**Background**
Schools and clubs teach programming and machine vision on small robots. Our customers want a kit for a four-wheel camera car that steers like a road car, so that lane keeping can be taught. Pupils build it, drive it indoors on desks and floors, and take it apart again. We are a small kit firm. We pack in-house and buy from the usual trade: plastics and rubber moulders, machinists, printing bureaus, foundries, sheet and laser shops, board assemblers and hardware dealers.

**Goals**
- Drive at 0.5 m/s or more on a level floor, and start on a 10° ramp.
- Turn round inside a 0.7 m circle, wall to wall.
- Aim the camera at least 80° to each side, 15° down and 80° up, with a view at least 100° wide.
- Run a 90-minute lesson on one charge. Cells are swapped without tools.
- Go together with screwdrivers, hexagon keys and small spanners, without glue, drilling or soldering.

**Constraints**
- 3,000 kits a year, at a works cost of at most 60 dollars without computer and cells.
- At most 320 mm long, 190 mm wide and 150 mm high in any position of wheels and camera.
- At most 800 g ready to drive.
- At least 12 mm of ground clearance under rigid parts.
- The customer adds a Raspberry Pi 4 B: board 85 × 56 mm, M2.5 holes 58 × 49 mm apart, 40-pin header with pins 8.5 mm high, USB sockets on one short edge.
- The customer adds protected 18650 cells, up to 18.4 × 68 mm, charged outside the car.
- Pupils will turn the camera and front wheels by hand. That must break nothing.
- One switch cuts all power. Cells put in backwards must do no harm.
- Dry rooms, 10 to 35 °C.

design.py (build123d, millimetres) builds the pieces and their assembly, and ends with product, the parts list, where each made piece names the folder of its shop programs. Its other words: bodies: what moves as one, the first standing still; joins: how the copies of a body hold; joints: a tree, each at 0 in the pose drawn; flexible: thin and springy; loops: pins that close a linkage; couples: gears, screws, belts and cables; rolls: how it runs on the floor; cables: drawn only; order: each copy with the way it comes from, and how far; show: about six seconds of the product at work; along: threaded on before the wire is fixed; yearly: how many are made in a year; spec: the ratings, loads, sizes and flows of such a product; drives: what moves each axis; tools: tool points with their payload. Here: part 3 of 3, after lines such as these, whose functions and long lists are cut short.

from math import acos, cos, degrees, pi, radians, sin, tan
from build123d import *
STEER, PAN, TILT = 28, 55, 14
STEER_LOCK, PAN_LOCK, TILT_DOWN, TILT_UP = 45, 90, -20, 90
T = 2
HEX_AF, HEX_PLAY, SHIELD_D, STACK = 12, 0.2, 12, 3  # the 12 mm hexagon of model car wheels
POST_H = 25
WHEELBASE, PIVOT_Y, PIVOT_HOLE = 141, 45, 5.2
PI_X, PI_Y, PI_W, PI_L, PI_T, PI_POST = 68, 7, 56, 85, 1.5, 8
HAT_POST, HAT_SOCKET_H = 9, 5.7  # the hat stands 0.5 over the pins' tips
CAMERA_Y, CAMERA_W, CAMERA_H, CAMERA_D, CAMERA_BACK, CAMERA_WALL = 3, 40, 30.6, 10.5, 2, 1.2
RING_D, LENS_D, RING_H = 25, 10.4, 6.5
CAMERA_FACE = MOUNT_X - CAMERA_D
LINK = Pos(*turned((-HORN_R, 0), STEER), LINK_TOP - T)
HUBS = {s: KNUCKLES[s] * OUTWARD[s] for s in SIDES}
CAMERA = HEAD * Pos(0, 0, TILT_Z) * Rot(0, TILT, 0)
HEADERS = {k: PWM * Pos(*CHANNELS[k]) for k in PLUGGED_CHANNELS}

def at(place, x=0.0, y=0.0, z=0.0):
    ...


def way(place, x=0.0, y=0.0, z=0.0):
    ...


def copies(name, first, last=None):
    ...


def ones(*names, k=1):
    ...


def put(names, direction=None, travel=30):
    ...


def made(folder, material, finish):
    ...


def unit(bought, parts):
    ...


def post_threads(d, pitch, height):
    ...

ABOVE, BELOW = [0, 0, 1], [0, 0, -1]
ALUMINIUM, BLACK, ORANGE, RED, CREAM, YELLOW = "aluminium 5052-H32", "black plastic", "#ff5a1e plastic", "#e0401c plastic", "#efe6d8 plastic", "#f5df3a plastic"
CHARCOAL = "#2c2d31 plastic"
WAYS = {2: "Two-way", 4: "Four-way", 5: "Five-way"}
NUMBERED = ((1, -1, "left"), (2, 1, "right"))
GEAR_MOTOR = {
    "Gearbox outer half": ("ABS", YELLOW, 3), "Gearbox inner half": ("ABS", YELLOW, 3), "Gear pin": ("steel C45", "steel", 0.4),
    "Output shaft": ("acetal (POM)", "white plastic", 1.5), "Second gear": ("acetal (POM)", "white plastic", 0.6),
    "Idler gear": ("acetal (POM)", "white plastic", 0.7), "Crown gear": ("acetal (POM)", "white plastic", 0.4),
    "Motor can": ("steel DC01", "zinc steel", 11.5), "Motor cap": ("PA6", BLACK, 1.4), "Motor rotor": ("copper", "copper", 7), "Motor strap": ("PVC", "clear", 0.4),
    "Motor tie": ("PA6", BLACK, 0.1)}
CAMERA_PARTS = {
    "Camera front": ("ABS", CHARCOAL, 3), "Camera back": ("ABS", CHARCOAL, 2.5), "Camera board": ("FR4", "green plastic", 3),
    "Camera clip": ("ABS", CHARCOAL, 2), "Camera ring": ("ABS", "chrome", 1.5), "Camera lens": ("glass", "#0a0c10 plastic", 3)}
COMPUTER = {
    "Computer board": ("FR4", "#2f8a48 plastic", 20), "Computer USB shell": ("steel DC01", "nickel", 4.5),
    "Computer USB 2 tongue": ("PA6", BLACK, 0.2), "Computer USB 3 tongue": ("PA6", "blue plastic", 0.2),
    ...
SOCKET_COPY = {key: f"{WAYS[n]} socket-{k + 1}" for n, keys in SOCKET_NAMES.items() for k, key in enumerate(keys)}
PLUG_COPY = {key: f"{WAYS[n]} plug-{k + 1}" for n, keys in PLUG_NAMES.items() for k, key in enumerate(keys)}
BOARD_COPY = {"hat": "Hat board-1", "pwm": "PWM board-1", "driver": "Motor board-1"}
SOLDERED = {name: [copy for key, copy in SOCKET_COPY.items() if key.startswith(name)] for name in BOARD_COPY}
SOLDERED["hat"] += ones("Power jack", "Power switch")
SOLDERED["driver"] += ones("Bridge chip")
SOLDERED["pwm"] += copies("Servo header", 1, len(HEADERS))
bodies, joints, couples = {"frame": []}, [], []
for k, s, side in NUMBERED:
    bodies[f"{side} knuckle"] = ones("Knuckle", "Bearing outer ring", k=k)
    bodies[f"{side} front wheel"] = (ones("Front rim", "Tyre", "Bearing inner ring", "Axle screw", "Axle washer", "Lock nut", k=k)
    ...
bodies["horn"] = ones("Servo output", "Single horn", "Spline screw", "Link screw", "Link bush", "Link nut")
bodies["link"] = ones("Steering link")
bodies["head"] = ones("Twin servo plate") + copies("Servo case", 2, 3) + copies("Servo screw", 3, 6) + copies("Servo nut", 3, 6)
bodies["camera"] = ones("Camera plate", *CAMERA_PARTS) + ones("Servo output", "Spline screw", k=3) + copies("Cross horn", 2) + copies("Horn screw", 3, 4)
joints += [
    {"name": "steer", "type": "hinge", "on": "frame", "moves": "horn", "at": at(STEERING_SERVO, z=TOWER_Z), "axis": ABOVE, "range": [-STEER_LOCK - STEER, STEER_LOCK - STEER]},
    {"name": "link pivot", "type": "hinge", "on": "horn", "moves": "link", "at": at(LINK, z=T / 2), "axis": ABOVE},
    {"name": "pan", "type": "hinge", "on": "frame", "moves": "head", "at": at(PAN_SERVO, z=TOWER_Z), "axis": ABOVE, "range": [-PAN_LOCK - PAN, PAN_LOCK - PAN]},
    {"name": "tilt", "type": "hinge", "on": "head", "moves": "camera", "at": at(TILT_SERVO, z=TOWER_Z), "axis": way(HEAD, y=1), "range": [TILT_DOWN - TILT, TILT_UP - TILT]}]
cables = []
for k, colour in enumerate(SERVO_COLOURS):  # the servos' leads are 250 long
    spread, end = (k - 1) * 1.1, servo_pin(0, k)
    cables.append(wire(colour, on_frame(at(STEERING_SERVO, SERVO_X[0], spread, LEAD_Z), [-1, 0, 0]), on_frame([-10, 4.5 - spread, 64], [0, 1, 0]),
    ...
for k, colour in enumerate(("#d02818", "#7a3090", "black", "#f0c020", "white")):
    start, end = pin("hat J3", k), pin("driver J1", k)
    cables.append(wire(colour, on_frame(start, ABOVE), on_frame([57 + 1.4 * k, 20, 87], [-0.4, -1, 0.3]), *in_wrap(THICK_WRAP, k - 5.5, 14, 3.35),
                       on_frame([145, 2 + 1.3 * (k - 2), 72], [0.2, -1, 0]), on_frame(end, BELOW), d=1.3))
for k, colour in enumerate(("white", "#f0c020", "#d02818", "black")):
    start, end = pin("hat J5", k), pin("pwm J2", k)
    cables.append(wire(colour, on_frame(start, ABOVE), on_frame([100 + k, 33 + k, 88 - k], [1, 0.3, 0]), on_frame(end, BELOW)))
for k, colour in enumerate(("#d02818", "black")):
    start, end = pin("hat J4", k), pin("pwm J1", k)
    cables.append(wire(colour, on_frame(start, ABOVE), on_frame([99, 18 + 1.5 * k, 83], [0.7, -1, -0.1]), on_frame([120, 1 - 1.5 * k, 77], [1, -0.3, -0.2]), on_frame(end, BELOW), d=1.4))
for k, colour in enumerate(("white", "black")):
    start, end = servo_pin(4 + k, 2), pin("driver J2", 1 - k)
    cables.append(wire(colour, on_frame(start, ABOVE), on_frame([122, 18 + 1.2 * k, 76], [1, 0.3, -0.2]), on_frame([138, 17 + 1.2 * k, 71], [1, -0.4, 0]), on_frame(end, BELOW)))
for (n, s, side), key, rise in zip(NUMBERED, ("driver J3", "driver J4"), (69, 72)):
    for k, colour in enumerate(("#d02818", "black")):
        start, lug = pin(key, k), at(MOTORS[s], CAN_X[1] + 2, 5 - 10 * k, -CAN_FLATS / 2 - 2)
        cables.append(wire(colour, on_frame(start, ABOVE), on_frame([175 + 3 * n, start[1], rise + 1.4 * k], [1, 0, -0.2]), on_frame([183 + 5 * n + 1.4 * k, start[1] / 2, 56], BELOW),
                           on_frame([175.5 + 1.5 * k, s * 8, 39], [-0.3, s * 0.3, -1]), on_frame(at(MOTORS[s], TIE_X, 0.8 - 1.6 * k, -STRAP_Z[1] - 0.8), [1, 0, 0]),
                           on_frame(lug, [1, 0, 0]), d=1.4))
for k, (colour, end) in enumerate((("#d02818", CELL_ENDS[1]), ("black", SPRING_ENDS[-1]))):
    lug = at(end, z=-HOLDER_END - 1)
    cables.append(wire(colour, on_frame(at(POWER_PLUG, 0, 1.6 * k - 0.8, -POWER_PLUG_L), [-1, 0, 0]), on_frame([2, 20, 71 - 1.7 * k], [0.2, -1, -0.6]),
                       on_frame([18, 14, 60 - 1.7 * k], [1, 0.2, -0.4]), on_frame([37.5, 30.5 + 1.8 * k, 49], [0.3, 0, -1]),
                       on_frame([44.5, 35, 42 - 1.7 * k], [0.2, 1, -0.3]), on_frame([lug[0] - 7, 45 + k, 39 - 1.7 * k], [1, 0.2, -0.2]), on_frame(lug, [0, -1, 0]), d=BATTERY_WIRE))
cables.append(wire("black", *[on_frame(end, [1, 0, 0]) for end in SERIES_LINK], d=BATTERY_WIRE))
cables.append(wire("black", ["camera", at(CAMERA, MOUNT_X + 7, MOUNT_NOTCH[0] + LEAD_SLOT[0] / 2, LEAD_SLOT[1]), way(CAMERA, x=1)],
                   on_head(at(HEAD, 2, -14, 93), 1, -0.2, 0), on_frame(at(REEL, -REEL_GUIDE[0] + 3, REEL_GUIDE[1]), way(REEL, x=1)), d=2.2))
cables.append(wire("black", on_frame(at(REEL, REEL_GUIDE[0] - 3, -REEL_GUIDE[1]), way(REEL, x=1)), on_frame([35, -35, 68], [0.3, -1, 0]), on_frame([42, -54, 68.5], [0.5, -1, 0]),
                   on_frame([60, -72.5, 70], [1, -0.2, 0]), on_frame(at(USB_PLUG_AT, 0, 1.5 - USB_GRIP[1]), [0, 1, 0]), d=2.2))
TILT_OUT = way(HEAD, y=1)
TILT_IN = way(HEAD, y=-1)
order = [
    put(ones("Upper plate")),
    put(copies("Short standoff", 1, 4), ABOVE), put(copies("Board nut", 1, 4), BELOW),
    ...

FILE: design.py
for k, s, side in NUMBERED:
    out = way(HUBS[s], z=1)
    order += [put(copies("Axle washer", k), out)]
    order += [put(copies(piece, STACK * (k - 1) + n + 1), out) for piece in ("Bearing shield", "Hex plate") for n in range(STACK)]
    order += [{"group": f"{side} front wheel", "steps": [put(copies("Front rim", k)), put(copies("Tyre", k), out)]},
              put([f"@{side} front wheel"], out, 40), put(copies("Lock nut", k), out),
              {"group": f"{side} rear wheel", "steps": [put(copies("Rear rim", k)), put(copies("Tyre", k + 2), [0, s, 0])]},
              put([f"@{side} rear wheel"], [0, s, 0])]
order += [
    {"group": "head base", "steps": [put(ones("Head base")), put(ones("Cross horn"), BELOW), put(copies("Horn screw", 1, 2), ABOVE)]},
    {"group": "head", "steps": [
        put(ones("Twin servo plate")),
        put(ones("Servo case", "Servo output", k=2), ABOVE, 60), put(copies("Servo screw", 3, 4), ABOVE, 50), put(copies("Servo nut", 3, 4), BELOW),
        put(ones("Servo case", "Servo output", k=3), TILT_IN, 40), put(copies("Servo screw", 5, 6), TILT_IN), put(copies("Servo nut", 5, 6), TILT_OUT),
        put(["@head base"], BELOW), put(copies("Spline screw", 2), BELOW)]},
    put(["@head"], ABOVE), put(copies("Head screw", 1, 2), ABOVE), put(copies("Head nut", 1, 2), BELOW, 10),
    {"group": "camera mount", "steps": [put(ones("Camera plate")), put(copies("Cross horn", 2), TILT_OUT), put(copies("Horn screw", 3, 4), TILT_IN, 15)]},
    put(["@camera mount"], TILT_OUT, 5), put(copies("Spline screw", 3), TILT_OUT),
    put(ones(*CAMERA_PARTS), way(CAMERA, z=1), 40),
    put(ones("USB plug"), [0, -1, 0]), put(ones("Cable reel"), ABOVE),
    put(list(PLUG_COPY.values()), ABOVE), *[put([copy], ABOVE) for copy in copies("Servo plug", 1, len(HEADERS))], put(ones("Power plug", "Power plug barrel"), [-1, 0, 0], 12),
    {"put": ones("Thin wrap", "Thick wrap"), "in_place": "wound"},
    put(copies("Cell", 1, 2), BELOW)]

SERVO_DRIVE = {"rated": 0.07, "peak": 0.137, "speed": 500, "brake": False}  # 1.4 kgf cm stalled at 4.8 V
product = {
    "name": "Four-wheel camera robot car kit",
    "yearly": 3000,
    "pieces": {
        "Upper plate": made("upper_plate", ALUMINIUM, "black paint"),
        "Rear plate": made("rear_plate", ALUMINIUM, "black paint"),
        "Twin servo plate": made("twin_servo_plate", ALUMINIUM, "black paint"),
        "Camera plate": made("camera_plate", ALUMINIUM, "black paint"),
        "Front plate": made("front_plate", "acrylic", BLACK),
        "Head base": made("head_base", ALUMINIUM, "black paint"),
        "Knuckle": made("knuckle", "acrylic", BLACK),
        "Steering link": made("steering_link", "acrylic", BLACK),
        "Bearing shield": made("bearing_shield", "acrylic", BLACK),
        "Hex plate": made("hex_plate", "acrylic", BLACK),
        "Front rim": made("front_rim", "ABS", ORANGE),
        "Rear rim": made("rear_rim", "ABS", ORANGE),
        "Tyre": made("tyre", "rubber NR", "black rubber"),
        "Hat board": made("hat_board", "FR4", RED),
        "PWM board": made("pwm_board", "FR4", RED),
        "Motor board": made("driver_board", "FR4", RED),
        **{name: {"bought": bought} for name, bought in {
            "Standoff screw": "ISO7045 M3x8", "Head screw": "ISO7045 M3x10", "Motor screw": "ISO7045 M3x25", "Holder screw": "ISO10642 M3x8",
            "Standoff nut": "ISO4032 M3", "Head nut": "ISO4032 M3", "Motor nut": "ISO10511 M3", "Holder nut": "ISO4032 M3",
            "Hat screw": "ISO7045 M2.5x6", "Board screw": "ISO7045 M2.5x12", "Board nut": "ISO4035 M2.5",
            "Servo screw": "ISO7045 M2x8", "Servo nut": "ISO4032 M2", "Axle screw": "ISO7380 M4x25", "Lock nut": "ISO10511 M4",
            "Horn screw": "TAPPING 1.5x5", "Link screw": "ISO7045 M2x8", "Link nut": "ISO10511 M2", "Spline screw": "TAPPING 2x6"}.items()},
        "Axle washer": {"bought": "washer ISO 7092 M4, 4.3 x 8 x 0.5", "material": "steel DC01", "finish": "zinc steel", "grams": 0.15},
        "Link bush": {"bought": "round spacer 2 x 3 x 2.5", "material": "brass C360", "finish": "brass", "grams": 0.08},
        "Board spacer": {"bought": "round spacer 2.7 x 4 x 6.35", "material": "brass C360", "finish": "nickel", "grams": 0.37},
        "Cell": {"bought": "protected lithium-ion cell 18650, 18.4 x 68, 3.7 V, 3400 mAh, cuts off at 10 A", "material": "steel DC01", "finish": "#2a78d0 plastic", "grams": 47},
        "Long standoff": {"bought": "hexagon standoff M3 x 25, male and female", "material": "brass C360", "finish": "brass", "threads": post_threads(3, 0.5, POST_H)},

        "Short standoff": {"bought": "hexagon standoff M2.5 x 8, male and female", "material": "brass C360", "finish": "brass", "threads": post_threads(2.5, 0.45, PI_POST)},
        "Hat standoff": {"bought": "hexagon standoff M2.5 x 9, male and female", "material": "brass C360", "finish": "brass", "threads": post_threads(2.5, 0.45, HAT_POST)},
        **unit("flanged ball bearing F694ZZ, 4 x 11 x 4", {"Bearing outer ring": ("bearing steel 100Cr6", "steel", 1.4), "Bearing inner ring": ("bearing steel 100Cr6", "steel", 0.5)}),
        **unit("TT gear motor 3 to 6 V, 200 rpm, with 1:48 gearbox", {**GEAR_MOTOR, "Gearbox screw": ("steel DC01", "zinc steel", 0.25)}),
        **unit("micro servo with clutch SF006C, 4.8 to 6 V, 0.137 N m", {"Servo case": ("ABS", "white plastic", 9.5), "Servo output": ("acetal (POM)", BLACK, 0.5)}),
        **unit("single servo horn, 20 teeth", {"Single horn": ("PA6", "white plastic", 0.3)}),
        **unit("cross servo horn, 20 teeth", {"Cross horn": ("PA6", "white plastic", 0.5)}),
        **unit("USB clip camera, 120 degrees, 5 V", CAMERA_PARTS),
        **unit("spring reel of the camera's USB lead", {"Cable reel": ("ABS", CHARCOAL, 14)}),
        **unit("USB A plug of the camera's lead", {"USB plug": ("PVC", CHARCOAL, 4)}),
        **unit("Raspberry Pi 4 B computer, 5 V", COMPUTER),
        **unit("battery holder 2 x 18650 with spring contacts", {
            "Battery holder": ("PP", CHARCOAL, 12), "Plus contact": ("brass C260", "brass", 0.4), "Minus contact": ("spring steel", "nickel", 0.5)}),
        "Ribbon": {"bought": "satin ribbon 12 wide", "material": "fabric", "finish": "#1c5cc0 fabric", "grams": 0.3},
        **{f"{word} socket": {"bought": f"XH socket {n} ways, 3 A, surface mount", "material": "PA6", "finish": CREAM, "grams": 0.2 * n} for n, word in WAYS.items()},
        **{f"{word} plug": {"bought": f"XH plug {n} ways, 3 A, crimped", "material": "PA6", "finish": "white plastic", "grams": 0.15 * n} for n, word in WAYS.items()},
        **unit("pin header 1 x 3, 2.54", {"Servo header": ("PA6", BLACK, 0.2)}),
        **unit("servo plug 3 ways, 2.54, crimped", {"Servo plug": ("PA6", BLACK, 0.4)}),
        **unit("socket strip 2 x 20, 2.54, 5.7 high, open bores, surface mount", {"Hat socket": ("PA6", BLACK, 2.5)}),
        **unit("DC barrel jack 5.5 x 2.1, 12 V, 5 A", {"Power jack": ("PA6", CHARCOAL, 1.5)}),
        **unit("DC barrel plug 5.5 x 2.1, 12 V, 5 A", {"Power plug": ("PVC", CHARCOAL, 2.8), "Power plug barrel": ("brass C260", "nickel", 1.2)}),
        **unit("dual H-bridge chip DRV8834 with current limit, 10.8 V, 1.5 A", {"Bridge chip": ("bakelite", BLACK, 0.2)}),
        **unit("slide switch 5 A", {"Power switch": ("PA6", BLACK, 0.7)}),
        "Thin wrap": {"bought": "spiral wrap 4 mm", "material": "HDPE", "finish": BLACK, "grams": 0.7, "flexible": True},
        "Thick wrap": {"bought": "spiral wrap 8 mm", "material": "HDPE", "finish": BLACK, "grams": 1, "flexible": True}},
    "bodies": bodies,
    "joins": [
        *[[copy, BOARD_COPY[name], "solder"] for name, parts in SOLDERED.items() for copy in parts],
        ["Hat socket-1", "Hat board-1", "solder"],
        *[[copy, SOCKET_COPY[key], "press"] for key, copy in PLUG_COPY.items()],
        *[[f"Servo plug-{k + 1}", f"Servo header-{k + 1}", "press"] for k in range(len(HEADERS))],
        ["Power plug barrel-1", "Power jack-1", "press"], ["USB plug-1", "Computer USB shell-2", "press"],
        ["Camera clip-1", "Camera plate-1", "clamp"],
        *[join for k in (1, 2) for join in (
            [f"Rear rim-{k}", f"Output shaft-{k}", "press"], [f"Bearing outer ring-{k}", f"Knuckle-{k}", "press"],
            [f"Cell-{k}", "Battery holder-1", "snap"])]],
    "joints": joints,
    "loops": [{"between": ["link", f"{side} knuckle"], "at": at(LINK, 0, s * PIVOT_Y, T / 2), "axis": ABOVE} for _, s, side in NUMBERED],
    "couples": couples,  # the servos' gears, clutches and potentiometers stay inside their cases
    "drives": [
        *[{"joint": f"{side} drive", "by": ones("Motor can", "Motor rotor", k=k), "rated": 0.04, "peak": 0.078, "speed": 1200, "brake": False} for k, _, side in NUMBERED],
        *[{"joint": joint, "by": ones("Servo case", "Servo output", k=k), **SERVO_DRIVE} for k, joint in ((1, "steer"), (2, "pan"), (3, "tilt"))]],
    "tools": [{"on": "Camera lens-1", "at": at(CAMERA, CAMERA_FACE - RING_H, CAMERA_Y), "payload_kg": 0}],
    "rolls": {"along": [-1, 0, 0], "wheels": [[f"{side} {joint}", f"Tyre-{k + n}"] for n, joint in ((0, "hub"), (2, "drive")) for k, _, side in NUMBERED]},
    "cables": cables,
    "order": order,
    "show": [
        {"move": {"steer": -STEER, "pan": -PAN, "tilt": -TILT}, "seconds": 1},
        {"move": {"roll": 200}, "seconds": 1.5},
        {"move": {"steer": -STEER - 35, "pan": 25, "tilt": 40}, "seconds": 1.5},
        {"move": {"steer": -STEER, "pan": -PAN - PAN_LOCK, "tilt": -25}, "seconds": 1.5},
        {"move": {"steer": 0, "pan": 0, "tilt": 0}, "seconds": 1}],
    "spec": {"grams": 695, "volts": 7.4}}
